We make plastic and wire parts for toy brands, with our own tool room and assembly lines.
We now want a finished product of our own for toy shops: a dancing humanoid toy robot, 200,000 a year.

1. It dances to its own music on smooth floors. It must step, slide and spin, and slide at 0.15 m/s or more.
2. A child poses its head and arms by hand. They keep the pose while it dances, even with an arm held out level.
3. It obeys our 38 kHz infrared remote and a hand waved in front of its chest. Its eyes light up, and it speaks.
4. It stands in our window box, which has 300 mm of height, 180 mm of width and 100 mm of depth inside.
5. It weighs 420 g at most.
6. It neither falls over when it starts nor when it stands on a 5° slope.
7. It runs for 0.7 hours on one charge of the 3.7 V, 500 mAh lithium cell that we buy for other toys. It charges from 5 V through a micro-USB socket and must not drive while charging.
8. A 12 N push on a fist or a foot, from any side, breaks nothing. Head, forearms and hands pass the 0.34 N·m torque test of EN 71-1.
9. Wheels that a child holds fast must not overheat the toy.
10. A grown-up can change the cell with an ordinary screwdriver, and a child can't get at it.
11. Material, bought parts and assembly cost no more than €7.00 a robot. New tools are written off separately over three years, so a part may need a tool of its own if that saves work on the line.

## Design

## What the pushes and the cell allow

At 420 g the robot weighs 4.1 N. I work with these cases:

- Foot pushed sideways, 125 mm below the hip: 12 × 0.125 = 1.5 N·m.
- Foot pushed fore and aft, with a 51 mm thigh and a level sole: 12 × 0.051 = 0.61 N·m at the hip.
- Fist pushed, about 100 mm from the shoulder: 1.2 N·m.
- Arm held level, 26 g at about 40 mm: 10 mN·m.
- 0.7 h from a 500 mAh cell: 0.5 / 0.7 = 0.71 A on average, for everything.

## Stepping on two motors

| Layout | What it takes | Verdict |
|---|---|---|
| Servos in hips and ankles | At least four sensed drives; on one foot a hip holds 4.1 N × 25 mm = 0.10 N·m | Truly walks, but needs at least twice the drives, with sensors, from the same €7.00 |
| Stiff legs on a driven base | Two motors | Slides and spins, can't step |
| Free legs, driven wheels in each foot | Two motors | Does all three; chosen |

Running the motors in turn makes steps, together a slide, and against each other a spin. The cost aim settles this choice.

## Keeping the body upright on free hips

Free hips would let both feet roll away under the body. Centring springs would have to hold the body up like an inverted pendulum, and the motors would fight them at every step. Instead, a rocker bar pivots upright in the pelvis and reaches into both thighs. One leg goes back as far as the other goes forward, up to 12°.

The bar works 9.5 mm below the hips. If both feet are pushed the same way, each end takes 0.61 / 0.0095 = 64 N. At the pivot, 19.2 mm away, that is 64 × 19.2 / 2.65 = 464 MPa in 3 mm wire, so the bar is hardened boron steel.

A stiff knee would tilt the foot with the leg. Over the 50.5 mm from wheel to toe roller, 12° lifts one end by 10.5 mm. A link as long as the thigh makes a parallelogram and keeps the sole level. With 12 N at the floor it carries 12 × 80 / 14 = 69 N, and 81 N at the end of a stride, where the lever shrinks to 11.8 mm. That puts about 23 MPa into its 4 mm upper pin.

The thigh turns on a hollow 11 mm journal. The sideways push gives 1,500 / 97 = 15 MPa there. ABS yields at about 40 MPa, so it carries this even if the 0.5 mm fillet doubles it.

## A drive inside a shin

The motor's can and shaft are 34.5 mm long, and the shin is about 31 mm wide inside, so it can't lie across. It stands upright, and the first gear pair turns the corner. A worm would do that too, but its sliding teeth waste current that 0.71 A doesn't leave. I use a crown gear and three spur pairs: 28/8 × 28/10 × 26/10 × 24/10 = 61:1.

- Speed: at 0.3 A the motor alone turns at 10,000 rpm. Its fuse, of up to 0.75 Ω, takes 0.23 V of the 2.95 V that turn it. That leaves 9,200 rpm / 61 = 151 rpm on 20 mm wheels, or 0.16 m/s.
- Torque: 0.6 mN·m at 0.35 A × 61 × 0.66 = 24 mN·m, or 2.4 N at the tread of each foot. A 5° slope asks 4.1 × sin 5° = 0.36 N of both together.
- Limit: at 0.6 A the axle gets 52 mN·m, so its gear sees 52 / 6 = 8.7 N. Faces widen along the train from 1.3 to 1.7 and 3.1 mm.

The first three gears run on standing 2 mm steel shafts in an acetal case, which is also the axle's bearing. The controller chops each motor at 0.6 A, so a blocked winding makes 0.6² × 2.5 = 0.9 W, and then stops it.

## Joints that stay where a child puts them

Ratchets alone would allow only fixed steps. Each arm and neck joint is a moulded journal with a rubber ring squeezed by a fifth of its cord. I estimate 110 mN·m or more at the shoulder, against the 10 needed. The shoulder's swing also clicks every 15° over a springy strip.

Moulded stops end the neck, lift, elbow and wrist. Forced upward, the arm lands about 12 mm from its pivot: 1.2 / 0.012 = 100 N. The cap's roof is therefore 2.3 mm thick, against 1.6 mm at its front and back.

## Pieces and how they are made

At 200,000 a year every plastic piece earns a mould. Shells split into halves that draw straight off their parting, with about 1° of draft.

| Pieces | Material | Process |
|---|---|---|
| Head, torso, pelvis and limb shells | ABS, 1.8 mm walls; 1.6 mm in the shoulder caps, 2.2 mm in the lower legs | Injection moulding |
| Trim, ears, discs, power button, sensor bezel, eye mask, cell cover, leg links, wheels | ABS | Injection moulding |
| Visor; eye diffuser | PC; PS | Injection moulding |
| Gears, cases, shoulder blocks, detent strips, toe rollers, rocker sleeve | Acetal, as they rub or flex | Injection moulding |
| Tyres | TPE | Injection moulding |
| Axles, gear shafts | Steel C10C | Cold heading |
| Rocker bar | Steel 23MnB4, hardened | Cold heading |
| Boards; foam pad | FR4; foam | Reflow; die cutting |

Bought parts are two 130-size motors with pinions, the cell, a 23 mm speaker, the switch, infrared parts, two resettable fuses, connectors, O-rings, roller pins and 43 tapping screws. All screws are 2.3 × 8; the two at the hips have a wide flange.

## Wires through moving joints

Two wires run from each motor past knee and hip to the board. The hip's 5.4 mm holes pass the finished plug, which is 4.8 mm across its corners. Four wires go up the hollow neck, and the arms have none.

## Putting it together and opening it again

1. Build each gear case, and lay it with roller, link and thigh into the outer shin half. Close thigh and shin.
2. Screw each leg to its pelvis half, add the rocker, join the halves and glue on the hip discs.
3. Build each arm from the fist up; each further pair of halves closes round the link before it.
4. Build the head. Lay board, strips, legs, head and arms into the chest, plug in, and screw on the back.

## Check against the brief

1. **Dance, 0.15 m/s:** to be tested; 0.16 m/s worked. That is at 3.7 V. For 0.15 m/s the motor has to turn at 8,740 rpm, which takes 2.58 V, and winding and fuse take 0.3 × 3.25 = 0.98 V more. Below 3.56 V, or sooner with the losses in bridge, shunt and leads, the slide may therefore be too slow. The gear train needs a lower ratio before release, and the test has to cover a cell that is nearly empty. Moves are timed and nothing senses the stride, so steps will drift unless the controller's program resets them against the hips' stops.
2. **Poses:** to be tested; the rings' friction is an estimate. With the arm hanging close, an inward elbow brings the fist against the thigh, so the full range needs the arm swung forward.
3. **Remote, gestures, eyes, speech:** to be tested. Two emitters and a receiver look through the chest, with sleeves between them.
4. **Box:** met; 261 of 300 mm high, under 150 of 180 wide as drawn, 84 of 100 deep.
5. **Mass:** to be tested; 374 g is an estimate from a robot of the same size and build.
6. **5° slope:** to be tested. With the centre of mass 120 mm up, the weight moves 120 × tan 5° = 10.5 mm. Skids under heel and toe catch the robot beyond wheels and rollers. How far forward the centre of mass lies isn't worked out yet, nor is the start, where the controller may have to ramp the motors up.
7. **0.7 h:** to be tested. In a slide, two motors at 0.3 A and the eyes take 0.63 A of the 0.71 A, before the speaker, which peaks at 0.32 A. Stepping runs one motor at a time and has to make up for it; the average over a whole dance must still be worked out. **Charging:** the socket is micro-USB, and the controller keeps the motors off while it has power; to be tested.
8. **Pushes and torque:** to be tested. One tight place is the shoulder block's square neck. With the arm held level the fist is about 111 mm from it, which gives 12 × 111 / 26 = 51 MPa. Acetal yields at about 65 MPa, which leaves little for the notch at the neck's sharp root. That root needs a fillet, which isn't in the model yet, and the neck has to be thicker if it still breaks in the test.
9. **Blocked wheels:** to be tested. Protection rests on the current limit and a fuse; there is no thermal cut-out. If the controller hung with a bridge switched on, a held motor without a fuse would take 4.2² / 2.5 = 7.1 W from a full cell at 4.2 V and could burn a child, so each motor has a resettable fuse that carries 0.5 A and trips at 1 A. Even with the fuse's 0.75 Ω, a full cell drives 4.2 / 3.25 = 1.3 A through it. Below 3.25 V it may not trip, which leaves the motor up to 1² × 2.5 = 2.5 W. The test has to cover that, and a winding that is already hot. If the shin gets too hot, each motor needs a thermal cut-out or a fuse that trips sooner.
10. **Cell:** met; four screws open the back and two the cell's cover, and the cell lifts out. If it were glued to its foam pad, it would have to be prised off, and a screwdriver pushed under it can pierce it and start a fire. So the pad sticks to the back only, and the cover presses the cell against it. The pad is 2 mm thick when free and 1.4 mm under the cell, and gives way further if the cell swells. Whether the cell rattles has to be tried. Head, arms and legs lie loose in the chest while the back is off. The drives are harder to reach: the legs must come apart, and one pelvis screw lies behind a glued hip disc.
11. **€7.00:** not costed; material, bought parts and assembly have to be priced before release. Two plain motors, unpowered arms and one screw size serve it.

design.py (build123d, millimetres) builds the pieces and their assembly, and ends with product, the parts list, where each made piece names the folder of its shop programs. Its other words: bodies: what moves as one, the first standing still; joins: how the copies of a body hold; joints: a tree, each at 0 in the pose drawn; stops: copies that meet at the end of a range; loops: pins that close a linkage; couples: gears, screws, belts and cables; rolls: how it runs on the floor; cables: drawn only; order: each copy with the way it comes from, and how far; show: about six seconds of the product at work; along: threaded on before the wire is fixed; bends: pressed aside as the other moves; yearly: how many are made in a year; spec: the ratings, loads, sizes and flows of such a product; drives: what moves each axis; tools: tool points with their payload. Part 1 of 3:

FILE: design.py
"""Dancing humanoid toy robot: moulded shells, a geared motor in each shin, head and arms posed by hand."""

import math
from bisect import bisect
from functools import cache
from itertools import accumulate

from build123d import *


# Every shell is a half that lies on its parting, z = 0, and leaves the mould along +z; y points up the robot.
# A shell is its skin (what the cavity forms) less its core (the steel inside it and under its rim).
ADD, CUT, KEEP = Mode.ADD, Mode.SUBTRACT, Mode.INTERSECT
UP = (Align.CENTER, Align.CENTER, Align.MIN)
FRONT, BACK = 0, 1
OUTER, INNER = 0, 1

# Moulding
WALL, LEG_WALL = 1.8, 2.2
DRAFT, BORE_DRAFT, BOSS_DRAFT = 1.0, 0.6, 0.8
SHUT_DRAFT, SHUT_CONE = 4, 20  # where the core stands out through a window and shuts on the cavity
PAST = 1.6  # how far a skin runs on under the parting, so that it holds the spigots
HIGH = 32  # clears every shell

# Screw bosses for 2.3 mm tapping screws
SCREW_D, SCREW_LENGTH, HIP_FLANGE_D = 2.3, 8, 8
PILOT_D, CLEAR_D, BOSS_D, SOCKET_D, WELL_D, WELL_BOSS_D = 1.8, 2.5, 4.6, 4.8, 4.8, 7.4
SPIGOT, SEAT, LEAD_IN = 1.2, 2.8, 0.3
PEG_D, PEG_BOSS_D = 3.0, 5.2

# Friction rings that hold the poses: each is squeezed by a fifth of its cord
SPIGOT_PLAY, RING_CORD, GROOVE, GROOVE_AT = 0.12, 1, (1.3, 0.68), 0.95
LIFT_RING_D, LIFT_RING_CORD, LIFT_SEAT, LIFT_SEAT_D = 7.5, 2, 8.6, 12

# Axes
NECK_Z, NECK_RANGE = 209.2, 45
SHOULDER_Z, CHEST_X, LIFT_X = 201, 33.9, 45.5
LIFT_LOW, LIFT_HIGH = 17, 90
UPPER_ARM, ELBOW_GAP, BEND, FOREARM, TWIST_RANGE = 39, 2, 27, 26, 90
LEG_X, LEG_Y, HIP_Z, KNEE_Z, STRIDE = 25, -3, 131, 80, 12
LINK_Y, LINK_DROP = 11, 9
ROCKER_Z = 121.5

POSE = {"left": (0, 19, 48, 0), "right": (0, 24, -10, -15)}

# Links as rows: height, from x, to x, depth of the front (outer) half, depth of the back (inner) half, fullness.
# An end: how far it rounds off
HEAD = [(212.8, -13.1, 13.1, 13, 13, 2.1), (217, -17, 17, 17, 17, 2.1), (222, -20.4, 20.4, 20, 20, 2.3), (229, -22.1, 22.1, 22, 22, 2.5), (260, -22.4, 22.4, 22.5, 22.5, 2.5)]
CROWN = (22, 2.2, 2.2)
TORSO = [(153, -25.4, 25.4, 16.8, 16, 3), (160, -28.2, 28.2, 18.3, 17.5, 3), (168, -31, 31, 20, 19, 3), (177, -33.3, 33.3, 21, 20.3, 3), (187, -35, 35, 21, 20.6, 3.1), (198, -35.3, 35.3, 19.4, 20, 3.3),
         (206, -35.3, 35.3, 15.4, 18.2, 3.9), (210.5, -35.2, 35.2, 11, 15.6, 4.2), (213.5, -35, 35, 6.8, 11.5, 4.3), (215.5, -34.8, 34.8, 3.2, 6, 4.3)]
PECTORAL_FACE = [(164, -31, 31, 20, 19, 3), (170, -33, 33, 22.2, 20.4, 3), (178, -35, 35, 23.8, 21.6, 3.1), (189, -36.2, 36.2, 23.8, 21.8, 3.1), (199, -36.4, 36.4, 22.2, 21.1, 3.2), (204, -36.4, 36.4, 20.4, 20, 3.5),
                 (208, -36.4, 36.4, 15.8, 18.4, 3.9), (211, -36.2, 36.2, 12, 16.4, 4.2), (213.8, -36, 36, 8, 12.6, 4.3), (216, -35.8, 35.8, 4.4, 7.4, 4.3)]
FLANK_FACE = [(152.6, -25.9, 25.9, 17.8, 16.7, 3), (160, -29.1, 29.1, 19.8, 18.5, 3), (168, -32.4, 32.4, 21.8, 20.2, 3), (175, -34.4, 34.4, 22.4, 21.2, 3)]
CAP = [(-17, -19.2, 16.6, 14.8, 14.8, 2.1), (-9, -20.4, 18.2, 16.6, 16.6, 2.1), (17.6, -21, 19, 17.2, 17.2, 2.1)]
CAP_TOP = (17.6, 2.1, 2.2)
ARM = [(-UPPER_ARM, -12.3, 10, 10.2, 10.2, 2.3), (-33, -13.5, 9.9, 10.4, 10.4, 2.3), (-25, -14, 10, 10.6, 10.6, 2.3), (-17, -13.2, 10.8, 10.6, 10.6, 2.3), (-9, -11, 11.3, 10.4, 10.4, 2.4), (7, -7.4, 10.8, 10, 10, 2.6)]
ARM_TOP = (7, 2, 3)
FORE = [(-FOREARM + 0.6, -9.7, 9.7, 9.7, 9.7, 2), (-20, -10, 9.6, 9.7, 9.7, 2), (-12.5, -10.5, 10.3, 10.1, 10.1, 2.1), (-5, -10.7, 11.6, 10.5, 10.5, 2.2), (1, -10.5, 11.8, 10.6, 10.6, 2.2), (8, -10, 10.2, 10, 10, 2.2)]
GLOVE = [(-36, -5, 5.6, 7, 7, 2.2), (-29, -10.6, 9.9, 11.4, 11.4, 2.3), (-22.5, -13.6, 12.2, 13, 13, 2.3), (-16.5, -14.2, 12.7, 13.2, 13.2, 2.3), (-10.5, -13, 11.9, 12.6, 12.6, 2.2), (-4, -11, 10.2, 10.9, 10.9, 2.1), (-0.2, -9.6, 9.2, 9.5, 9.5, 2)]
THIGH = [(81, -17, 17.5, 13.9, 15, 3.3), (88, -15.8, 17.4, 13.2, 15.4, 3.3), (100, -16.2, 17.4, 12.8, 16.5, 3.1), (111, -16.8, 17.4, 12.7, 17, 3), (139.3, -16.8, 16.8, 12.6, 16.5, 3)]
THIGH_TOP = (16, 2.2, 4.5)
SHIN = [(13, -21, 22, 19.3, 16.5, 3), (36, -20.2, 21.5, 18.9, 16.3, 3.1), (44, -18.4, 21, 17.7, 15.7, 3.1), (53, -16.6, 20.6, 15.7, 14.9, 3.2), (62, -16, 19.8, 14.5, 14.6, 3.3), (70, -16.6, 18.6, 14.2, 14.8, 3.4),
        (76, -17.4, 18, 14.2, 15.2, 3.5), (91, -17.4, 17.5, 13.6, 15.9, 3.5)]
SHIN_FOOT = (15, 2.6, 2.6)
TOE = [(0, -51.8, -2, 23.2, 17, 2.3), (28, -51.4, -2, 22.6, 16.8, 2.3)]
TOE_TOP = (21, 2.35, 2.65)
RAND = [(-0.4, -50.8, -2, 23.8, 17.6, 2.35), (26.8, -50.4, -2, 23.5, 17.7, 2.35)]  # wider than the toe but shorter and lower, so that its step shows at the sides and runs out toward the front
RAND_TOP, RAND_EDGE = (19, 2.35, 2.7), [(-60, -2), (-13, -2), (-17, 10.5), (-28, 13.6), (-42, 20), (-60, 22)]
HEEL = [(-1, -34, 32.5, 22.2, 16.3, 4), (27, -33, 32, 21.6, 15.9, 4)]
HEEL_TOP = (14, 3, 3.4)

# Head
EAR_Z, EAR_X, EAR_D, EAR_KEY = 235.6, 20.7, 24, 4
VISOR = [(0, 220.3), (7, 220.8), (13, 222.2), (18.4, 225.6), (18.4, 243.6), (15, 247), (11.2, 248.8), (9, 245), (0, 245)]
VISOR_TABS, VISOR_FOOT = [(-7, 7, 243, 247.2), (-8.6, -4, 219.4, 223.6), (4, 8.6, 219.4, 223.6)], 11.2
BROW, BROW_H = [(0, 245.6), (8.4, 245.6), (10.4, 249.4), (8.4, 253), (8.4, 266), (0, 266)], 0.5
CREST, CREST_H = [(-3, 3, 251), (4.2, 7.4, 253), (-7.4, -4.2, 253)], 1.1
STUD_R, STUD_H, STUDS = 3.2, 0.55, [(10.8, 252.8), (15.2, 249.6)]  # each is the cap of a ball, low enough to leave the mould
SEAM_STUD_R, SEAM_STUD_H, SEAM_STUD_X = 2.2, 0.9, (10.4, 15)
CHIN = [(213.2, -9, 9, 12.6, 0, 2.4), (214.8, -12.2, 12.2, 16.4, 0, 2.5), (217, -14.8, 14.8, 19, 0, 2.6), (219.6, -17, 17, 20.5, 0, 2.6), (222, -18, 18, 20.7, 0, 2.5), (226, -18, 18, 19.6, 0, 2.4)]  # it juts under the visor
HEAD_SCREWS = [(0, 252.2), (0, 217.4)]
NECK_R, NECK_JOURNAL, NECK_FLANGE, NECK_BORE, NECK_TAB = 12, 9, 10.8, 7.2, 3
SPEAKER_D, SPEAKER_H, SPEAKER_Y = 23, 4.5, 15.5
EYE_X, EYE_PITCH, EYE_DOT = 7.6, 1.6, 1.1
EYE_DOTS = [(i * EYE_PITCH, j * EYE_PITCH) for i, j in ((-2, -1), (-2, 1), (-1, 0), (0, -1), (0, 0), (0, 1), (1, 0), (2, -1), (2, 1))]
EYE_BOARD, EYE_BOARD_Y, EYE_POST_X, MASK = (36, 12, 1.0), 0.5, 15, (25.4, 12, 13, 1.1)
DIFFUSER_PLAY, DIFFUSER_PIN, MASK_CORNER = 0.1, 0.95, 0.5

# Torso
TORSO_EDGE = [(0, 150), (CHEST_X, 150), (CHEST_X, 214.2), (29, 213.6), (17, NECK_Z), (0, NECK_Z)]
# A plate's bevel runs from the outline of its foot to that of its face
PECTORAL = ([(6.8, 202.8), (9.6, 205.4), (17, 208.2), (21, 217), (31, 217), (30.6, 196), (29.4, 178), (19.4, 168.4), (10.4, 166.8), (12.2, 172), (9, 177.4), (5.2, 186)],
            [(8.8, 202), (10.6, 203.8), (18.2, 206.6), (22.4, 215.6), (29.4, 215.6), (28.8, 196), (27, 182), (19.6, 176), (15, 173.4), (14.4, 174.6), (11.4, 179), (7, 186.4)])
FLANK = ([(12.8, 150), (36, 150), (36, 169), (31, 168.6), (27.6, 166.4), (27.6, 171.4), (23, 173), (18.6, 170.2), (9.6, 168), (12.4, 160.6)],
         [(14.6, 151), (35, 151), (35, 167.6), (31.2, 167.2), (26.4, 164.2), (26.2, 170), (23, 171.2), (19, 168.4), (12, 166.6), (14.2, 160.8)])
PECTORAL_ROOM = ([(8.6, 202.4), (18.6, 206.4), (22.6, 215), (27.6, 215), (27.4, 179.6), (18.6, 171), (14, 171), (6.8, 186)], [(10.4, 201.2), (19.6, 205), (23.8, 213.8), (26.6, 213.8), (26.2, 183.2), (19, 177.6), (15.8, 176), (8.6, 186.4)])
BACK_FLANK = ([*FLANK[0][:4], (25.6, 164), (12.4, 159.6)], [*FLANK[1][:4], (26, 162.6), (14.2, 158.4)])
COLLAR = [(20, 192), (19.7, 198), (18.9, 204), (17.9, 210.4)]  # the breastbone rises round the neck: radius and height
BELLY = [(0, 151.6), (13.6, 151.6), (12.4, 161), (7.4, 167.8), (0, 167.8)]
BELLY_Y = 15.5
WAIST = [(140.4, 20.5, 13, 4), (143.6, 27, 16, 3.2), (144, 32.6, 18.4, 2.7), (145.2, 33, 18.6, 2.7), (150, 29.4, 17, 2.8), (151.2, 26, 15.6, 3), (151.4, 23.5, 14.3, 4), (155, 23.5, 14.3, 4)]
WAIST_ROOM = [(142.2, 19.6, 12.2, 4), (145.5, 26.2, 14.6, 3.2), (145.9, 29.8, 16, 2.7), (148.6, 27.8, 15.1, 2.8), (149.5, 21.7, 12.5, 4), (157, 21.7, 12.5, 4)]
PORT_Z, PORT_PITCH, PORT_D, PORT_Y, OUTER_PORT_Y, BEZEL_Y = 182.3, 10.2, 7.6, 22.8, 24.8, 16.5
PLAQUE = [(0, 189.2), (3.2, 189.2), (4, 197), (0, 197)]
PLAQUE_Z, PLAQUE_Y = 193, 19.6
BUTTON_Z, BUTTON_LATCH, BUTTON_TRAVEL = 163, 1.5, 2.5
BUTTON = [(2.7, -3.7), (5.4, 0), (2.7, 3.7), (-2.7, 3.7), (-5.4, 0), (-2.7, -3.7)]
BELT = [(126, -26, 26, 21.4, 0, 3), (134, -26, 26, 22.6, 0, 3), (144, -26, 26, 22.6, 0, 3), (150, -26, 26, 21.2, 0, 3), (157, -26, 26, 18.4, 0, 3)]
BELT_EDGE = [(0, 127.2), (7, 127.2), (11.8, 130.7), (11.8, 133.7), (17.4, 133.7), (17.4, 143), (14.2, 150.6), (11, 155.8), (0, 155.8)]
BELT_NOTCH = [(0, 149.2), (3.8, 149.2), (6.4, 158), (0, 158)]
BADGE = [(0, 129.4), (4.8, 129.4), (5.8, 131), (5.8, 136), (9.6, 140), (7.8, 143.6), (4.6, 144), (3, 146.4), (0, 146.4)]
BELT_TAB, BELT_GROOVE, BELT_PEGS = (12.6, 16.6, 135.2, 139.6), 0.6, [(-9, 146.6), (9, 146.6)]
TORSO_SCREWS = [(-20.5, 202.6), (20.5, 202.6), (-24, 167.5), (24, 167.5)]
BOARD, BOARD_Z, BOARD_Y, BOARD_POSTS = (40, 40, 1.6), 177, -1.7, [(-16.6, 175), (16.6, 175)]
CELL, CELL_Z, CELL_Y, CELL_PLAY, FOAM, FOAM_T = (30, 35, 5), 183.5, 10, 0.5, (24, 30, 2), 1.4
COVER_Y, COVER_T, COVER_LIP, COVER_POST_X, CELL_LEAD_X = 10, 1.4, 3.6, 18.6, 12.4  # the cover presses the cell against its foam, which gives way if the cell swells
USB_Z, USB_Y, USB_MOUTH, USB_EARS, CHARGE_LAMP = 160.4, 8.5, 16.6, 8, (18, 165)

# Shoulder
CAP_X, CAP_DISC_R, CAP_DISC_T = -11.2, 13.4, 3.1
SHIELD, SHIELD_R, CAP_EDGE_R = [(-10.7, -8.4), (-5.6, -13.8), (3, -13.8), (7.8, -8), (13.2, 12), (13.2, 24), (-10.7, 24)], 10, 1.5
BLOCK_R, BLOCK_KEY, BLOCK_TAIL_R, WHEEL_R, LOBES, LOBE = 5.5, 4.4, 3.5, 8.6, 24, 0.3
WHEEL_X = (28.4, 31.7)
STRIP, STRIP_SPAN, STRIP_Z, STRIP_PRELOAD = (3, 22, 1.1), 18, 191.8, 0.3
STRIP_RAMP = (4, 2, 0.7)  # length, fall and spread of the lead-in: on a lobe the strip's free end stands 1.3 low
HIGH_STOP, LOW_STOP, HUB_Y = (10, 14, 11.2, 20), (-10, -7.86, -14, -11), 10.2
CAP_WALL, CAP_ROOF = 1.6, 2.3  # the roof takes the arm's push on the high stop
ARM_ROOM = [(-1, 11.5), (2.4, 11.1), (4.6, 10.3), (6.6, 9.2), (8, 7.6)]  # under the rim, for the raised arm: depth and height
GUSSET_T, GUSSET_PITCH = 1.1, 4.4

# Arm
COLLAR_R, JOURNAL_R, FLANGE_R, SPIGOT_BORE, TAB = 6.8, 5.8, 7.2, 3.6, 1.6
ELBOW_EYE = 3.8  # thicker than the wall, as a push on the fist pries at it
BICEPS = [(-5, -33.5), (3, -33), (6, -27), (5.6, -14), (3, -7), (-4, -7), (-8.4, -15), (-9.2, -27)]
CUFF_R, CUFF_H = 11.3, 3.2
GLOVE_EDGE = [(-18, -17), (-9.6, -17), (-7, -18.4), (6, -34.6), (16, -30), (16, 3), (-18, 3)]
FINGERS = [(5, -30.6), (0.8, -39.6), (-9.8, -39.8), (-15.2, -33.8), (-12.4, -29.4), (-8, -15), (0, -15)]
FOREFINGER = [(3.9, -29.6), (-0.1, -37.7), (-8.8, -37.8), (-13.2, -33.2), (-7.8, -26.4), (-5.2, -26.8), (-5, -31.6), (-2.9, -31.6), (-2.9, -25.8), (-6, -23.4), (-8.6, -23.4), (-8.2, -16), (0, -16)]  # it curls round a slot as deep as itself
THUMB = [(-3, -15), (-10.8, -15), (-16.8, -24.8), (-15.4, -29.4), (-11.6, -29), (-8.4, -24.8), (-5.4, -24), (0, -24)]
THUMB_BALL = [(-4.8, -16.8), (-8.8, -16.8), (-12.8, -22.4), (-12.4, -24.2), (-10.8, -24.2), (-8.2, -22.4), (-6, -22), (-2.6, -22)]
THUMB_JOINT = [(-5, -21), (-13.6, -20.6), (-16.5, -24.8), (-15.2, -29.1), (-11.6, -28.7), (-8.5, -24.6), (-6, -23.7), (-3.6, -23.4)]
THUMB_TIP = [(-9.8, -22.8), (-11.8, -22.8), (-14, -25.6), (-13.5, -27.4), (-12.2, -27.2), (-10.6, -24.8), (-9.8, -24), (-9.2, -23.4)]
THUMB_TOP = (11.6, 8.4)  # its ball stands before the forefinger, and its tip lies across the fingers
FIST_ROOMS = [[(2.6, -31), (-0.4, -37.9), (-9.1, -38), (-13.2, -33.6), (-11, -29.8), (-12.6, -26.2), (-6.6, -15.4), (4, -14), (4, -25)],
              [(1.8, -30.2), (-1.1, -36.1), (-8.1, -36.2), (-11, -33.1), (-7.3, -28.8), (-7.1, -33.6), (-2.6, -33.6), (-1.3, -32.2), (-1.2, -24.6), (-4.4, -21.8), (-6.6, -19.6), (-5.4, -17), (3, -17), (3, -24)]]  # inside the fingers
THUMB_ROOM = [(-1, -14), (-8, -14), (-14.9, -25.1), (-14, -27.8), (-12.2, -27.6), (-9.2, -23.4), (-5.6, -22.2), (1, -22.2)]
THUMB_BALL_ROOM = [(-2, -15), (-7, -15), (-11.8, -22), (-11.6, -23.2), (-10.6, -23.2), (-8.2, -21.8), (-5.6, -21.2), (-0.4, -21.2)]
THUMB_TIP_ROOM = [(-8.4, -22.4), (-12.2, -22.4), (-14.5, -25.3), (-13.7, -27.6), (-12.2, -27.2)]
FINGER_W, FINGER_EDGE, HOOK, PATCH_Y, PATCH, PATCH_X = 5, 0.9, (-4.1, -30), -19, (8.8, 8.2), 5
ARM_SCREW, ARM_PEG = (-2, -26), (-1, -15)
FORE_SCREW, FORE_PEG = (-2.4, -13.6), (4.2, -8.2)
FIST_SCREW, FIST_PEG = (-2.4, -9.4), (-4.2, -29.4)

# Pelvis
PELVIS_X, PELVIS_NECK_X, BUSH_X = 18, 14, 9
PELVIS = [(-22.8, 139.6), (-22.8, 127), (-18, 119.4), (-8.6, 115.2), (3, 115), (15, 117.6), (19.2, 124), (19.2, 139.6)]  # a barrel round the hips: its outline in the middle, and at the sides
PELVIS_SIDE = [(-19.8, 139.1), (-19.8, 127.4), (-15.8, 120.4), (-8, 115.9), (3, 115.6), (14.6, 118.1), (18.6, 124.2), (18.6, 139.1)]
CROTCH = [(-20.4, 131), (-22.2, 123.4), (-19.8, 116.8), (-10, 113.2), (3, 113.2), (15.6, 115.6), (20.4, 122), (16, 132)]
CROTCH_FOOT, CROTCH_X, PELVIS_R = [(-16, 130), (-19.4, 125.4), (-15.6, 121), (-8, 116.8), (3, 116.6), (13.6, 119), (17, 123.6), (14, 130)], 10.6, 12
GROIN = [(5, [(-19.6, 120.2), (-22, 120.8), (-19.2, 117.6)]), (19, [(-13.8, 122.8), (-20, 125), (-12.4, 116.4)])]  # a crease that opens toward each thigh
PELVIS_NECK = [(0, 137), (12, 137), (12, 140.5), (9.5, 140.5), (9.5, 142.4), (11.2, 142.4), (11.2, 150.6), (0, 150.6)]  # its groove takes the torso's floor
PELVIS_NECK_ROOM = [(0, 134), (7.7, 134), (7.7, 144.2), (9.4, 144.2), (9.4, 148.8), (0, 148.8)]
NECK_SCREWS, CROTCH_SCREW, ACCESS_D = [(-7.4, 147), (7.4, 147)], (4.6, 122), 5.2  # the crotch's screw is driven through the thigh, under the hip disc
PELVIS_SCREWS = [*NECK_SCREWS, CROTCH_SCREW]
HIP_D, HIP_BORE, HIP_PLAY, HIP_FILLET, STUB_D, BUSH_END = 11, 7.6, 0.1, 0.5, 6.4, 1.6  # 12 N sideways on a foot is 1.5 N m, or 15 MPa in the journal
LUG_D, LUG_R, LUG_ANGLE, WIRE_D, WIRE_R, WIRE_ANGLE = 4, 9.8, 90, 5.4, 10.4, -55  # the motor's plug, 4.8 across its corners, passes the wire holes
LUG_PLAY = 0.2  # on each side of the stop lug
ROCKER_D, ROCKER_LENGTH, ROCKER_COLLAR, SLEEVE_D, SLEEVE_LENGTH, TRUNNION_D = 3, 42, (4.2, 1), 5.6, 10, 3

# Leg
KNEE_R, KNEE_CORNER, KNUCKLE, SHIN_TOP, SOLE, PLAY = 9, 0.5, 6.7, 75.2, 2, 0.3
HIP_STEP = [(-30, 120.2), (-8, 115.4), (-2, 114.9), (30, 114.9)]  # the step under the pelvis rises toward the front
THIGH_SCREWS = [(-2, 96), (-2, 106.5)]
SHIN_SCREWS = [(-47.6, 7.6), (-15.9, 36), (17.1, 41)]
HIP_DISC, ANKLE_DISC = ((-1, 123), 21.4, 11.2, 13.4), ((0, 31.6), 18.4, 17.6, 19.9)  # centre, diameter, floor, top
TONGUE = [(-33, 17), (-10, 17), (-10, 35), (-16.5, 34.6), (-27, 25)]
TOE_SKID = (-48.4, -41, 0.9, 3)
HEEL_SKID = (28.4, 31.6, 0.6, 3)  # catches the robot when it starts off or stands on a slope
LINK_T, LINK_W, LINK_EYE, LINK_PIN, LINK_SHOULDER = 3, 4.4, 7.6, 4, 5.6
LINK_GUIDE = (5, 20, 114, 115)
LINK_POST = 6.6  # the pelvis carries the link from one side only
POST_WINDOW = [(5.3, 117.7), (7.4, 115.8), (22, 115.8), (22, 128.6), (8.7, 128.6), (5.3, 124.2)]  # in the inner thigh

# Drive
MODULE, SHIFT, SPREAD = 0.5, 0.35, 0.22  # the pinions' shift and the backlash spread the centres
SECOND_FACE, THIRD_FACE, GEAR_GAP = 1.3, 1.7, 0.4  # the faces widen with the torque; the axle gear takes the rest of the case
MOTOR_TEETH, CROWN_TEETH, PINION_TEETH, SECOND_TEETH, THIRD_TEETH, AXLE_TEETH = 8, 28, 10, 28, 26, 24
DRIVE_X, AXLE_Y, WHEEL_D, WHEEL_W, HUB_D, SHAFT_D, SHAFT_LENGTH = 26.5, 16, 20, 4, 16, 2, 15
CASE_WALL, CASE_CORNER, GEAR_ROOM, CASE_BOSS = 1.5, 0.75, 5.9, 8.5
AXLE_JOURNAL, AXLE_SEAT, AXLE_COLLAR = 2.8, 3.2, (4.2, 0.7)  # each knurl is smaller than the bores that pass over it
END_PLAY, CROWN_PLAY, CRADLE_PLAY = 0.15, 0.05, 0.05
RIDGE, TYRE_STRETCH = (1.2, 0.5), 0.6
TYRE_W, TYRE_GAP = 3.2, 1.1  # the tyre stays within its wheel's faces, and has this room round its stretched tread
ROOM_CHAMFER = 0.9  # the corner of that room spares the heel's wall
MOTOR_D, MOTOR_FLATS, MOTOR_LENGTH, MOTOR_SHAFT, MOTOR_EDGE = 20, 15, 25, 9.5, 0.9
CASE = [(12, 1.6), (20.4, 1.6), (24.6, 6), (24.6, 13.6), (11.2, 30.4), (11.2, 38.4), (-11.4, 38.4), (-11.4, 33), (-15.9, 29), (-15.9, 14.6), (-10, 7.2), (-6, 4.8), (3.5, 4.5)]
ROLLER_D, ROLLER_W, ROLLER_Y, ROLLER_X, ROLLER_PIN = 9, 11, -34.5, 28, 20


def tan(angle):
    return math.tan(math.radians(angle))


def swung(centre, radius, angle):
    """The point at that radius, the angle counted from straight down toward +x."""
    return centre[0] + radius * math.sin(math.radians(angle)), centre[1] - radius * math.cos(math.radians(angle))


HIP, KNEE = (LEG_Y, HIP_Z), (LEG_Y, KNEE_Z)
LINK_TOP, LINK_FOOT = (LINK_Y, HIP_Z - LINK_DROP), (LINK_Y, KNEE_Z - LINK_DROP)
AXLE = (AXLE_Y, WHEEL_D / 2)
THIRD = swung(AXLE, MODULE * (AXLE_TEETH + PINION_TEETH) / 2 + SPREAD, -108)
SECOND = swung(THIRD, MODULE * (THIRD_TEETH + PINION_TEETH) / 2 + SPREAD, -102)
CROWN_GEAR = swung(SECOND, MODULE * (SECOND_TEETH + PINION_TEETH) / 2 + SPREAD, 172)
MOTOR_Y, MOTOR_Z = CROWN_GEAR[0], CROWN_GEAR[1] + 14.5
CASE_PEGS = [((MOTOR_Y, 50), MOTOR_FLATS / 2 + CASE_WALL + CRADLE_PLAY), ((-6, 9.6), GEAR_ROOM + CASE_WALL)]
CASE_SCREWS = [(12.8, 22.8), (-12.4, 22.2)]
RATIO = CROWN_TEETH / MOTOR_TEETH * SECOND_TEETH * THIRD_TEETH * AXLE_TEETH / PINION_TEETH**3


# ---------------------------------------------------------------- lofted bodies


def section(y, x0, x1, depth, n, past, tilt=0.0):
    """Half an oval across the link at height y; n is 2 for an ellipse and more for a fuller one. Its sides lean in by the draft."""
    x, wide, high = (x0 + x1) / 2, (x1 - x0) / 2, depth + past
    lean = min(tan(DRAFT) * high, 0.5 * wide)
    turns = [k * math.pi / 400 for k in range(401)]
    rise = [math.sin(t) ** (2 / n) if 0 < k < 400 else 0 for k, t in enumerate(turns)]
    fine = [Vector(x + (wide - lean * r) * math.copysign(abs(math.cos(t)) ** (2 / n), math.cos(t)), y - tilt * (high * r - past), high * r - past) for t, r in zip(turns, rise)]
    run = [0, *accumulate((b - a).length for a, b in zip(fine, fine[1:]))]
    spots = [(bisect(run, s := run[-1] * k / 14) - 1, s) for k in range(1, 14)]
    points = [fine[0], *(fine[i] + (fine[i + 1] - fine[i]) * ((s - run[i]) / (run[i + 1] - run[i])) for i, s in spots), fine[-1]]
    ways = [Vector(-lean, -way * tilt * high, way * high).normalized() * (run[-1] / 14) for way in (1, -1)]
    return Wire([Edge.make_spline(points, ways, parameters=list(range(15)), scale=False), Edge.make_line(points[-1], points[0])])


def rounded(row, depth, across, deep):
    """Rows that close the end of a link over that depth."""
    y, x0, x1, high, n = row
    x, out = (x0 + x1) / 2, []
    for f in (0.1, 0.2, 0.3, 0.4, 0.5, 0.6, 0.7, 0.8, 0.87, 0.93, 0.97, 0.99, 1):
        t = (1 - f**across) ** (1 / across)
        out.append((y + depth * (1 - t), x + (x0 - x) * f, x + (x1 - x) * f, high * (1 - t**deep) ** (1 / deep), n))
    return out


def even(rows, count=24):
    """Rows at even steps, on curves that pass through the given ones and never overshoot them."""
    steps = [math.hypot(b[0] - a[0], max(abs(v - u) for u, v in zip(a[1:4], b[1:4]))) for a, b in zip(rows, rows[1:])]
    rates = [[(v - u) / h for u, v in zip(a, b)] for a, b, h in zip(rows, rows[1:], steps)]
    slopes = [rates[0], *([2 * p * q / (p + q) if p * q > 0 else 0 for p, q in zip(a, b)] for a, b in zip(rates, rates[1:])), rates[-1]]
    out = []
    for i in range(count):
        s, k = i * sum(steps) / (count - 1), 0
        while k < len(steps) - 1 and s > steps[k]:
            s, k = s - steps[k], k + 1
        t, h = s / steps[k], steps[k]
        out.append([(1 + 2 * t) * (1 - t) ** 2 * a + t * (1 - t) ** 2 * h * p + t * t * (3 - 2 * t) * b + t * t * (t - 1) * h * q for a, b, p, q in zip(rows[k], rows[k + 1], slopes[k], slopes[k + 1])])
    return out


def laid(table, side, wall, low, top):
    """The rows of one half, drawn in by wall (let out, if negative), with their ends closed."""
    rows = [(y, x0, x1, depths[side], n) for y, x0, x1, *depths, n in table]
    near = [(rows[max(k - 1, 0)], rows[min(k + 1, len(rows) - 1)]) for k in range(len(rows))]
    rows = [(r[0], *(r[i] + way * wall * min(math.hypot(1, (b[i] - a[i]) / (b[0] - a[0])), 1.6) for i, way in ((1, 1), (2, -1), (3, -1))), r[4]) for r, (a, b) in zip(rows, near)]
    for way, end in ((1, low), (-1, top)):
        first, *rest = rows[::way]
        first = (first[0] + way * wall, *first[1:])
        rows = ((rounded(first, way * (end[0] - wall), *end[1:]) if end else [first]) + [r for r in rest if way * (r[0] - first[0]) > 0.5])[::way]
    return even(rows)


def body(table, side, wall=0.0, low=None, top=None, deeper=0.0):
    """One half of a link, lofted through its rows. The end faces lean in by the draft."""
    rows = laid(table, side, wall, low, top)
    y0, y1 = rows[0][0], rows[-1][0]
    return Solid.make_loft([section(*r, PAST + deeper - wall / 4, tan(DRAFT) * (2 * r[0] - y0 - y1) / (y1 - y0)) for r in rows])


def depth_at(rows, x, y):
    """How high the half with those laid rows stands above its parting at that place."""
    k = min(max(bisect([r[0] for r in rows], y), 1), len(rows) - 1)
    t = min(max((y - rows[k - 1][0]) / (rows[k][0] - rows[k - 1][0]), 0), 1)
    _, x0, x1, depth, n = (a + (b - a) * t for a, b in zip(rows[k - 1], rows[k]))
    return (depth + PAST) * max(1 - abs((2 * x - x0 - x1) / (x1 - x0)) ** n, 0) ** (1 / n) - PAST


# ---------------------------------------------------------------- drafted features


def both(half):
    """A whole outline from its right half, which starts and ends on the middle line."""
    return half[1:-1] + [(-x, y) for x, y in half[-2:0:-1]]


def flipped(outline):
    return [(-x, y) for x, y in outline[::-1]]


def shifted(outline, x, y):
    return [(u + x, v + y) for u, v in outline]


def box(x0, x1, y0, y1):
    x0, x1 = sorted((x0, x1))
    return [(x0, y0), (x1, y0), (x1, y1), (x0, y1)]


def grown(outline, by):
    """The outline with every side moved outward."""
    points = [Vector(*p) for p in outline]
    turn = math.copysign(1, sum(a.cross(b).Z for a, b in zip(points, points[1:] + points[:1])))
    normals = [(b - a).normalized().cross(Vector(0, 0, turn)) for a, b in zip(points, points[1:] + points[:1])]
    return [tuple(p + (a + b) * (by / (1 + a.dot(b))))[:2] for p, a, b in zip(points, normals[-1:] + normals, normals)]


def bends(outline, z, r):
    """Start, corner and end of each rounding of a polygon at height z, to r or to what its sides allow."""
    points = [Vector(x, y, z) for x, y in outline]
    for a, p, b in zip(points[-1:] + points, points, points[1:] + points[:1]):
        u, v = (a - p).normalized(), (b - p).normalized()
        leg = min(r / tan(u.get_angle(v) / 2), 0.45 * (a - p).length, 0.45 * (b - p).length)
        yield p + u * leg, p, p + v * leg


def profile(outline, z, r=0.0):
    """A polygon at height z with rounded corners."""
    corners = []
    for a, p, b in bends(outline, z, r):
        sine = math.sin(math.radians((a - p).get_angle(b - p)) / 2) if r else 0
        corners.append((a, p + ((a + b) / 2 - p) / (1 + sine), b))
    with BuildSketch(Plane.XY.offset(z), mode=Mode.PRIVATE) as sketch:
        with BuildLine():
            for corner, following in zip(corners, corners[1:] + corners[:1]):
                if r:
                    ThreePointArc(*(tuple(p)[:2] for p in corner))
                Line(tuple(corner[2])[:2], tuple(following[0])[:2])
        make_face()
    return sketch.sketch


def stack(levels, r=0.0, mode=ADD):
    """A straight loft through (z, outline) levels."""
    add(Solid.make_loft([profile(outline, z, r).wire() for z, outline in levels], ruled=True), mode=mode)


def cushion(levels, r, mode=ADD):
    """A soft loft from the first (z, outline) level to the last. The levels between only draw its flanks toward them, so it never bulges past its draft."""
    rings = [list(bends(outline, z, r)) for z, outline in levels]
    flanks, rims = [], ([], [])
    for k in range(len(rings[0])):
        for net in ([list(ring[k]) for ring in rings], [[ring[k - 1][2], ring[k][0]] for ring in rings]):
            flanks.append(Face.make_bezier_surface(net))
            for rim, row in zip(rims, (net[0], net[-1])):
                rim.append(Edge.make_bezier(*row))
    add(Solid(Shell([*flanks, *(Face(Wire(rim)) for rim in rims)])).fix(), mode=mode)


def plate(outlines, base, face):
    """A plate that stands on the half with the laid rows base, bevelled from the first outline there to the second on the rows face; what rises past those is cut off afterwards."""
    foot, top = ([Vector(*p) for p in outline] for outline in outlines)

    def rib_line(f, t):
        a, b = Vector(f.X, f.Y, depth_at(base, f.X, f.Y)), Vector(t.X, t.Y, depth_at(face, t.X, t.Y))
        rise = max(b.Z - a.Z, 1)
        low = max(a.Z - 0.3 * rise - 0.2, -0.5)
        return [f + (t - f) * s + Vector(0, 0, z) for s, z in ((-0.4, -8), (-0.15, low), (1.15, max(b.Z + 0.15 * rise + 0.15, low + 3)), (1.45, HIGH))]

    sides = [zip(*(rib_line(foot[k - 1] + (foot[k] - foot[k - 1]) * s / 6, top[k - 1] + (top[k] - top[k - 1]) * s / 6) for s in range(7))) for k in range(len(foot))]
    rings = [Wire([Edge.make_spline(list(points), parameters=list(range(7))) for points in ring]) for ring in zip(*sides)]
    add(Solid.make_loft(rings, ruled=True))


def pad(outline, z0, z1, draft=DRAFT, r=0.0, mode=ADD):
    """A drafted extrusion that narrows upward, or widens if the draft is negative."""
    stack([(z0, outline), (z1, grown(outline, (z0 - z1) * tan(draft)))], r, mode)


def rib(outline, z0, r=0.0):
    """Cut from a core: a rib that stands from the wall down to z0."""
    pad(outline, z0, HIGH, -BORE_DRAFT, r, CUT)


def post(places, d, z0, z1, draft=BORE_DRAFT, mode=ADD):
    """Round drafted posts, d across at z0."""
    with Locations(*[(x, y, z0) for x, y in places]):
        if draft:
            Cone(d / 2, d / 2 - (z1 - z0) * tan(draft), z1 - z0, align=UP, mode=mode)
        else:
            Cylinder(d / 2, z1 - z0, align=UP, mode=mode)


def boss(places, d, z0):
    """Cut from a core: bosses that stand from the wall down to z0. Cut from a skin: wells down to z0."""
    post(places, d, z0, HIGH, -BOSS_DRAFT, CUT)


def mouth(places, d, z, lead=LEAD_IN):
    """In a core: the lead-in of holes, d across, that open downward at z."""
    post(places, d + 2 * lead + 0.2, z - 0.1, z + lead + 0.1, 45)


def pilot(places, d, z0, z1=HIGH, draft=BOSS_DRAFT):
    """Cut from a core: bosses or pins with a chamfered end at z0."""
    r = d / 2
    with BuildPart(mode=Mode.PRIVATE) as form:
        turned([(0, z0), (r - LEAD_IN, z0), (r, z0 + LEAD_IN), (r + (z1 - z0) * tan(draft), z1), (0, z1)])
    with Locations(*places):
        add(form.part, mode=CUT)


def peg(place, d, z0, z1):
    """In a skin: a drafted peg with a chamfered end at z1."""
    r = d / 2 - (z1 - z0) * tan(BORE_DRAFT)
    with BuildPart(mode=Mode.PRIVATE) as form:
        turned([(0, z0), (d / 2, z0), (r, z1 - LEAD_IN), (r - LEAD_IN, z1), (0, z1)])
    with Locations(place):
        add(form.part)


def spool(steps, at=(0, 0), angle=0, mode=ADD, cone=0):
    """A turned form of (radius, length) steps on an axis in the parting; at angle 0 it points along +y, at -90 along +x."""
    place = Pos(*at, -0.002) * Rot(0, 0, angle)  # just under the parting, so that the rim's face doesn't run through the axis
    (r0, y0), (r1, y1) = steps[0], steps[-1]
    with BuildSketch(mode=Mode.PRIVATE) as sketch:
        Polygon((0, y0 - r0 * tan(cone)), *steps, (0, y1 + r1 * tan(cone)), align=None)
    add(Solid.revolve(sketch.face(), 360, Axis.Y).moved(place * Rot(0, 90, 0)), mode=mode)


def eye_pin(steps, at=(0, 0), angle=0):
    """In a core: the steel of a bore that lies in the parting; its coned ends shut on the cavity."""
    spool(steps, at, angle, cone=SHUT_CONE)


def window(outline, top, r=0.0):
    """In a core: steel that stands out through the wall and shuts on the cavity; the outline is that of its top."""
    pad(grown(outline, (top + 1) * tan(SHUT_DRAFT)), -1, top, SHUT_DRAFT, r)


def groove(radius, y):
    """Steps for a spool: the seat of a friction ring in a journal of that radius."""
    wide, deep = GROOVE
    return [(radius, y - wide / 2), (radius - deep, y - wide / 2 + 0.05), (radius - deep, y + wide / 2 - 0.05), (radius, y + wide / 2)]


def arc_slot(centre, radius, start, end, width, z0, z1, draft, mode):
    """A drafted curved slot; the angles count from straight down."""
    levels = []
    for z in (z0, z1):
        with BuildSketch(Plane.XY.offset(z), mode=Mode.PRIVATE) as sketch:
            SlotArc(Edge.make_three_point_arc(*(swung(centre, radius, a) for a in (start, (start + end) / 2, end))), width - 2 * (z - z0) * tan(draft))
        levels.append(sketch.sketch.wire())
    add(Solid.make_loft(levels, ruled=True), mode=mode)


def bench(z=0.0):
    """The core's block, up to the parting."""
    with Locations((0, 110, z - 30)):
        Box(200, 400, 30, align=UP)


def screw_bosses(places, depths):
    """Bosses that take the screws' threads; their ends are the pilots that locate the other half."""
    pilot(places, BOSS_D, -SPIGOT)
    for place, depth in zip(places, depths):
        post([place], PILOT_D + 0.04, -SPIGOT - 0.5, depth, 0.5)


def screw_seats(places):
    """Bosses under the screws' heads, each with a socket for the pilot."""
    boss(places, WELL_BOSS_D, 0)
    post(places, SOCKET_D, -1, SPIGOT)
    mouth(places, SOCKET_D, 0)
    post(places, CLEAR_D, SPIGOT, SEAT + 0.3)


def fasten(side, screws, depths, pegs=(), peg_depths=()):
    """In a core: the front or outer half takes threads and pegs, the other one heads and sockets."""
    if side == FRONT:
        screw_bosses(screws, depths)
    else:
        screw_seats(screws)
    for place, depth in zip(pegs, peg_depths):
        if side == FRONT:
            pilot([place], PEG_D, -SPIGOT)
        else:
            boss([place], PEG_BOSS_D, 0)
            post([place], PEG_D + 0.26, -1, depth)
            mouth([place], PEG_D + 0.26, 0)


def wells(side, screws):
    """In a skin: the wells that the screws go down."""
    if side == BACK:
        boss(screws, WELL_D, SEAT)


def key(reach, x0, x1, y):
    """In a core: the steel for a square key that stands on its corner, along x; its ends lean, to shut on the cavity."""
    with BuildPart(mode=Mode.PRIVATE) as steel:
        with BuildSketch(Plane.YZ.offset(x0)):
            with Locations((y, 0)):
                RegularPolygon(reach, 4)
        extrude(amount=x1 - x0)
        pad(box(x0, x1, y - 2 * reach, y + 2 * reach), -1, reach + 1, SHUT_DRAFT, mode=KEEP)
    add(steel.part)


def turned(steps, mode=ADD):
    """A closed (radius, z) outline turned about z."""
    with BuildSketch(Plane.XZ, mode=Mode.PRIVATE) as sketch:
        Polygon(*steps, align=None)
    revolve(sketch.sketch, Axis.Z, mode=mode)


def block(x, y, z, mode=ADD):
    """A plain box between pairs of coordinates."""
    with Locations((sum(x) / 2, sum(y) / 2, sum(z) / 2)):
        Box(*(abs(b - a) for a, b in (x, y, z)), mode=mode)


def moulding(skin, core):
    with BuildPart() as piece:
        add(skin)
        add(core, mode=CUT)
    return piece.part


def handed(piece):
    """The same piece for the other side."""
    with BuildPart() as other:
        add(mirror(piece, Plane.YZ, mode=Mode.PRIVATE))
    return other.part


# ---------------------------------------------------------------- head

NECK_UNDER = NECK_Z - WALL - 0.3
EYE_POSTS = [(-EYE_POST_X, EAR_Z), (EYE_POST_X, EAR_Z)]


def studs(side):
    """Low round bumps on the helmet; those on the seam have a half in each shell."""
    rows = laid(HEAD, side, 0, None, CROWN)
    balls = [(x, y, STUD_R, STUD_H) for x, y in STUDS]
    balls += [(x, max(y / 20 for y in range(20 * HEAD[-2][0], 20 * HEAD[-1][0]) if depth_at(rows, x, y / 20) > 0), SEAM_STUD_R, SEAM_STUD_H) for x in SEAM_STUD_X]
    for x, y, r, high in balls:
        normal = Vector(depth_at(rows, x - 0.1, y) - depth_at(rows, x, y), depth_at(rows, x, y - 0.1) - depth_at(rows, x, y), 0.1)
        at = Vector(x, y, depth_at(rows, x, y))
        if r == SEAM_STUD_R:
            normal, at = Vector(x, y - HEAD[-1][0] + CROWN[0]), Vector(x, y, -0.1)
        centre = at - normal.normalized() * (r - high)
        with Locations(*[Plane((s * centre.X, centre.Y, centre.Z), x_dir=(-s * normal.X, -normal.Y, -normal.Z), z_dir=(s * normal.Y, -normal.X, 0)) for s in (-1, 1)]):
            Sphere(r)


@cache
def head_skin(side):
    with BuildPart() as skin:
        add(body(HEAD, side, top=CROWN))
        pad(box(-EAR_X, EAR_X, 200, 270), -3, HIGH, BORE_DRAFT, mode=KEEP)  # flats for the ears
        with BuildPart():  # brow plate, which runs back over the crown
            pad(both(BROW), -1.2, 24, BORE_DRAFT, 1)
            add(body(HEAD, side, -BROW_H, top=CROWN), mode=KEEP)
        with BuildPart():  # crest and ribs
            for x0, x1, start in CREST:
                pad(box(x0, x1, start, 266), -1, 24, BORE_DRAFT)
            add(body(HEAD, side, -CREST_H, top=CROWN), mode=KEEP)
        studs(side)
        if side == FRONT:
            add(body(CHIN, FRONT, deeper=-0.3))
        spool([(NECK_BORE - 1, NECK_UNDER - 1.9), (NECK_FLANGE, NECK_UNDER - 1.6), (NECK_FLANGE, NECK_UNDER - 0.15), (NECK_JOURNAL, NECK_UNDER), *groove(NECK_JOURNAL, NECK_Z - GROOVE_AT),
               (NECK_JOURNAL, NECK_Z + 0.1), (NECK_R, NECK_Z + 0.35), (NECK_R, 214)])
        if side == BACK:
            for s in (-1, 1):  # stop tabs
                pad(box(s * (NECK_BORE - 1), s * (NECK_FLANGE - 0.6), NECK_UNDER - 4, NECK_UNDER - 1), -1, NECK_TAB)
            grille = [(0, EAR_Z), *(swung((0, EAR_Z), 4, a) for a in range(0, 360, 60)), *(swung((0, EAR_Z), 8, a) for a in range(15, 360, 30))]
            post(grille, 1.5, SPEAKER_Y + 2, HIGH, -DRAFT, CUT)  # speaker holes
        wells(side, HEAD_SCREWS)
    return skin.part

@cache
def head_core(side):
    with BuildPart() as core:
        add(body(HEAD, side, WALL, top=CROWN))
        pad(box(1.6 - EAR_X, EAR_X - 1.6, 200, 270), -3, HIGH, BORE_DRAFT, mode=KEEP)
        eye_pin([(NECK_BORE, NECK_UNDER - 6), (NECK_BORE, NECK_Z + 1.9), (NECK_R - WALL, NECK_Z + 2.3), (NECK_R - WALL, 216)])
        key(EAR_KEY + 0.15, -EAR_X - 1, EAR_X + 1, EAR_Z)
        bench()
        if side == FRONT:
            pad(both(VISOR), -1, 26, r=3)
        else:
            with BuildPart(mode=CUT):  # the speaker's ring and seat
                post([(0, EAR_Z)], SPEAKER_D + 3, SPEAKER_Y - 2.5, HIGH, -DRAFT)
                post([(0, EAR_Z)], SPEAKER_D + 0.25, SPEAKER_Y - 3, SPEAKER_Y, DRAFT, CUT)
                post([(0, EAR_Z)], SPEAKER_D - 1.6, SPEAKER_Y, HIGH + 1, DRAFT, CUT)
            fillet(core.edges(Select.LAST).filter_by(GeomType.BSPLINE), WALL / 2)
            screw_posts(EYE_POSTS, EYE_BOARD_Y, 13)
        fasten(side, HEAD_SCREWS, [13, 13])
    return core.part


def screw_posts(places, z0, z1):
    """In a core: posts down to z0 that take a screw's thread."""
    boss(places, BOSS_D, z0)
    post(places, PILOT_D + 0.04, z0 - 0.5, z1, 0.5)


@cache
def make_face_shell():
    return moulding(head_skin(FRONT), head_core(FRONT))


@cache
def make_helmet():
    return moulding(head_skin(BACK), head_core(BACK))


@cache
def visor_skin():
    with BuildPart() as skin:
        pad(grown(both(VISOR), -0.1), -1, 26, r=3)
        add(body(HEAD, FRONT, 0.2, top=CROWN), mode=KEEP)
        with BuildPart():  # tabs behind the face
            for tab in VISOR_TABS:
                pad(box(*tab), 6, 26)
            add(body(HEAD, FRONT, WALL + 0.06, top=CROWN), mode=KEEP)
    return skin.part


@cache
def visor_core():
    with BuildPart() as core:
        add(body(HEAD, FRONT, WALL + 1.3, top=CROWN))
        bench(VISOR_FOOT)
    return core.part


@cache
def make_visor():
    return moulding(visor_skin(), visor_core())


@cache
def make_ear():
    with BuildPart() as ear:
        turned([(0, 0), (EAR_D / 2, 0), (EAR_D / 2 - 0.2, 2.2), (9.6, 2.9), (9.3, 4.1), (7.9, 4.3), (7.4, 5.3), (5, 5.3), (4.6, 4.7), (0, 4.7)])
        with BuildPart(mode=Mode.PRIVATE) as lug:
            stack([(0, box(-2.4, 2.4, 9, 13.2)), (1.8, box(-2.3, 2.3, 9.1, 13.1)), (3.6, box(-1.9, 1.9, 9.2, 11))], 0.6)
        with PolarLocations(0, 6):
            add(lug.part)
        post([(0, 0)], 16, 0, 2.9, DRAFT, CUT)  # hollow back
        pad([swung((0, 0), EAR_KEY, a) for a in range(0, 360, 90)], -2, 3, -BORE_DRAFT)  # key in the head's seam
        post([(0, 0)], 3, -2, 2.9, DRAFT, CUT)
    return ear.part


EYE_PATTERN = [(s * EYE_X + x, y) for s in (-1, 1) for x, y in EYE_DOTS]


@cache
def make_eye_mask():
    """A black light box with a dotted eye over each lamp; only the dots are shown."""
    wide, tall, high, wall = MASK
    with BuildPart() as mask:
        pad(box(-wide / 2, wide / 2, -tall / 2, tall / 2), 0, high, BORE_DRAFT, 1)
        pad(box(-EYE_POST_X - 2.8, EYE_POST_X + 2.8, -3, 3), 0, wall, r=1.5)
        with BuildPart(mode=CUT) as room:
            pad(box(wall - wide / 2, wide / 2 - wall, wall - tall / 2, tall / 2 - wall), 0, high - wall, BORE_DRAFT, MASK_CORNER + 0.1)
            fillet(room.edges().group_by(Axis.Z)[-1], MASK_CORNER)
        post(EYE_PATTERN, EYE_DOT, high - wall - MASK_CORNER, high, 0, CUT)
        post([(x, 0) for x, _ in EYE_POSTS], CLEAR_D, 0, wall, 0, CUT)
    return mask.part


@cache
def make_eye_diffuser():
    """An opal channel that lines the light box. The lamps light its roof, and a pin fills each dot of the mask, so that the dots glow to all sides."""
    wide, tall, high, wall = MASK
    x, y, roof = wide / 2 - wall - DIFFUSER_PLAY, tall / 2 - wall - DIFFUSER_PLAY, high - wall - DIFFUSER_PLAY / 2
    with BuildPart() as diffuser:
        pad(box(-x, x, -y, y), 0, roof, BORE_DRAFT, MASK_CORNER + 0.1)
        fillet(diffuser.edges().group_by(Axis.Z)[-1], MASK_CORNER)
        with BuildSketch(Plane.YZ):
            Trapezoid(2 * (y - 1), roof - wall, 90 - SHUT_DRAFT, align=(Align.CENTER, Align.MIN))
        extrude(amount=wide, both=True, mode=CUT)
        post(EYE_PATTERN, DIFFUSER_PIN + 0.08, roof - MASK_CORNER, high, 5)
    return diffuser.part


# ---------------------------------------------------------------- torso

PORTS = [(k * PORT_PITCH, PORT_Z) for k in (-1, 0, 1)]
USB_POSTS = [(-USB_EARS, USB_Z), (USB_EARS, USB_Z)]
COVER_POSTS = [(-COVER_POST_X, CELL_Z), (COVER_POST_X, CELL_Z)]


def armour(outlines, face, side, wall=0.0):
    """A pair of bevelled plates on the torso; wall draws them in for the core."""
    with BuildPart(mode=Mode.PRIVATE) as pair:
        for turn in (list, flipped):
            plate([turn(outline) for outline in outlines], laid(TORSO, side, wall, None, None), laid(face, side, wall, None, None))
        add(body(face, side, wall, deeper=0.2), mode=KEEP)
    add(pair.part)


def collar(wall=0.0):
    """The chest's top edge stands round the front of the neck."""
    add(Solid.make_loft([section(z, wall - r, r - wall, r - wall, 2, 1.1 - wall / 4) for r, z in COLLAR]))


def waist(rows, past):
    return Solid.make_loft([section(y, -x, x, depth, n, past, tan(DRAFT) * (y - 147) / 7) for y, x, depth, n in rows], ruled=True)


@cache
def torso_skin(side):
    with BuildPart() as skin:
        add(body(TORSO, side))
        armour(PECTORAL, PECTORAL_FACE, side)
        armour((FLANK, BACK_FLANK)[side], FLANK_FACE, side)
        if side == FRONT:
            collar()
        pad(both(TORSO_EDGE), -3, HIGH, BORE_DRAFT, 0.8, KEEP)
        add(waist(WAIST, 1.3))
        if side == FRONT:
            pad(both(BELLY), BELLY_Y, BELLY_Y + 8, -22, mode=CUT)
            pad(box(-17.6, 17.6, 139, 152.4), BELLY_Y, HIGH, -DRAFT, mode=CUT)  # seat of the belt plate
            post(PORTS[::2], PORT_D + 4.2, PORT_Y - 2.8, OUTER_PORT_Y - 0.2, 10)
            pad(grown(both(PLAQUE), 0.1), PLAQUE_Y, HIGH, -DRAFT, 1, CUT)
        else:
            spool([(16.6, NECK_Z - 1), (16.4, 211.5), (15.7, 213.4), (13, 213.7)])  # collar behind the neck
            pad(box(-6.4, 6.4, USB_Z - 3.6, USB_Z + 3.6), USB_MOUTH, HIGH, -10, 1.5, CUT)  # charging recess
        wells(side, TORSO_SCREWS)
    return skin.part


def strip_socket(side, s):
    """In a core: the socket for one end of a detent strip. In the chest two fences keep the strip straight; in the back a funnel gathers its free end and bends it to its preload."""
    (inner, outer), (long, fall, spread) = WHEEL_X, STRIP_RAMP
    low, high, support = STRIP_Z - STRIP[2] - 0.02, STRIP_Z + 0.2, STRIP_SPAN / 2
    slot = box(s * inner, s * outer, low, high)
    if side == FRONT:
        rib(box(s * (inner - 1.4), s * CHEST_X, low - 1.4, high), 0)
        rib(box(s * (inner - 1.4), s * CHEST_X, low - 1.4, high + 1.2), support)
        stack([(z, box(s * (inner - x), s * (outer + x), low - 2, high + 2)) for z, x in ((-1, LEAD_IN), (0.5, 0.09), (support, 0))])
        stack([(support, slot), (STRIP[1] / 2 + 0.2, grown(slot, -0.02))])
    else:
        rib(box(s * (inner - spread - 0.8), s * CHEST_X, low - fall - 0.8, high + 1.2), support - long)
        stack([(support - long - 0.1, box(s * (inner - spread), s * (outer + 0.3), low - fall, high + 0.4)), (support, slot), (STRIP[1] / 2 + 0.2, grown(slot, -0.02))])


@cache
def torso_core(side):
    with BuildPart() as core:
        add(body(TORSO, side, WALL))
        armour(PECTORAL_ROOM, PECTORAL_FACE, side, WALL)  # the wall follows the plates
        if side == FRONT:
            collar(WALL)
        pad(grown(both(TORSO_EDGE), -WALL), -3, HIGH, BORE_DRAFT, 0.8, KEEP)
        add(waist(WAIST_ROOM, 1))
        if side == FRONT:  # and the recesses
            pad(grown(both(BELLY), 1.3), BELLY_Y - WALL, BELLY_Y + 8, -22, mode=CUT)
            pad(box(-19.4, 19.4, 139, 154.2), BELLY_Y - WALL, HIGH, -DRAFT, mode=CUT)
            pad(grown(both(PLAQUE), 1.4), PLAQUE_Y - 1.6, HIGH, -DRAFT, 1.5, CUT)
        bench()
        for s in (-1, 1):  # inner bearing of the shoulder block
            rib(box(s * (WHEEL_X[0] - 2), s * (WHEEL_X[0] - 0.5), SHOULDER_Z - 5.6, SHOULDER_Z + 5.6), 0)
            strip_socket(side, s)
            eye_pin([(BLOCK_TAIL_R + 0.12, WHEEL_X[0] - 3), (BLOCK_TAIL_R + 0.12, WHEEL_X[0] + 1), (JOURNAL_R + SPIGOT_PLAY, WHEEL_X[0] + 2), (JOURNAL_R + SPIGOT_PLAY, CHEST_X + 1)], (0, SHOULDER_Z), -90 * s)
        neck = [(NECK_JOURNAL + SPIGOT_PLAY, NECK_UNDER - 1), (NECK_JOURNAL + SPIGOT_PLAY, NECK_Z + 0.02)]
        eye_pin(neck + ([(14.9, NECK_Z + 0.25), (14.7, 211.4), (14.2, 215)] if side == BACK else [(NECK_JOURNAL + SPIGOT_PLAY, NECK_Z + 1)]))
        window(box(-PELVIS_NECK_X - 0.08, PELVIS_NECK_X + 0.08, 139.4, 142.8), 9.6)  # the pelvis comes in here
        if side == FRONT:
            post(PORTS, PORT_D + 0.25, BEZEL_Y, OUTER_PORT_Y + 1)
            for s in (-1, 1):
                rib(box(-13, 13, *sorted((PORT_Z + s * 4.6, PORT_Z + s * 5.7))), BEZEL_Y)
            pad(shifted(grown(BUTTON, 0.25), 0, BUTTON_Z), BELLY_Y - WALL - 1, BELLY_Y + 1, BORE_DRAFT, 0.8)
            post([(0, PLAQUE_Z)], PEG_D + 0.1, PLAQUE_Y - 3, PLAQUE_Y + 1)
            post(BELT_PEGS, PEG_D + 0.15, BELLY_Y - 3, BELLY_Y + 1)
            screw_posts(BOARD_POSTS, -BOARD_Y, 17.5)
        else:
            wide, _, thick = CELL
            for s in (-1, 1):  # the sides of the cell's pocket, and the posts of its cover
                rib(box(s * (wide / 2 + CELL_PLAY), s * (wide / 2 + CELL_PLAY + 1.2), CELL_Z - 13, CELL_Z + 13), COVER_Y)
            screw_posts(COVER_POSTS, COVER_Y, COVER_Y + 7.3)
            apex = NECK_TAB / math.cos(math.radians(NECK_RANGE))  # the neck's tabs land flat on the two slopes of this rib
            slopes = [(z, (z - apex) / tan(NECK_RANGE)) for z in (5.8, 10)]
            stack([(z, box(-x, x, NECK_UNDER - 3.8 - z * tan(BORE_DRAFT), NECK_UNDER - 2.3 + z * tan(BORE_DRAFT))) for z, x in (*slopes, (HIGH, slopes[1][1] + 0.4))], mode=CUT)
            for x in range(-10, 11, 4):  # the foam pad sticks to these ribs
                rib(box(x - 0.6, x + 0.6, CELL_Z - 14, CELL_Z + 14), CELL_Y + thick + FOAM_T)
            rib(box(-7.8, 7.8, USB_Z - 5, USB_Z + 4.9), USB_MOUTH - 1.4)
            screw_posts(USB_POSTS, USB_Y, USB_Y + 7.1)
            pad(box(-4.2, 4.2, USB_Z - 1.8, USB_Z + 1.8), USB_MOUTH - 3, USB_MOUTH + 1, r=0.6)
            post([CHARGE_LAMP], 2, 12, 20)
        fasten(side, TORSO_SCREWS, [15.5, 15.5, 12.5, 12.5])
    return core.part


@cache
def make_chest():
    return moulding(torso_skin(FRONT), torso_core(FRONT))


@cache
def make_back():
    return moulding(torso_skin(BACK), torso_core(BACK))


@cache
def make_cell_cover():
    """Screwed over the pocket, it shuts the cell in and shields it from the board; its lips stiffen it and take the cell's ends."""
    x, y, lip = CELL[0] / 2 + CELL_PLAY, CELL[1] / 2 + CELL_PLAY, 1.2
    with BuildPart() as cover:
        pad(both([(0, -y - lip), (x, -y - lip), (COVER_POST_X + 3.2, -4), (COVER_POST_X + 3.2, 4), (x, y + lip), (0, y + lip)]), -COVER_T, 0, r=1)
        pad(box(1.5 - x, x - 1.5, y, y + lip - 0.05), 0, COVER_LIP)
        pad(box(2.5 - CELL_LEAD_X, x - 1.5, -y - lip + 0.05, -y), 0, COVER_LIP)  # short of the lead
        post([(u, 0) for u, _ in COVER_POSTS], CLEAR_D, -COVER_T, 0, 0, CUT)
    return cover.part
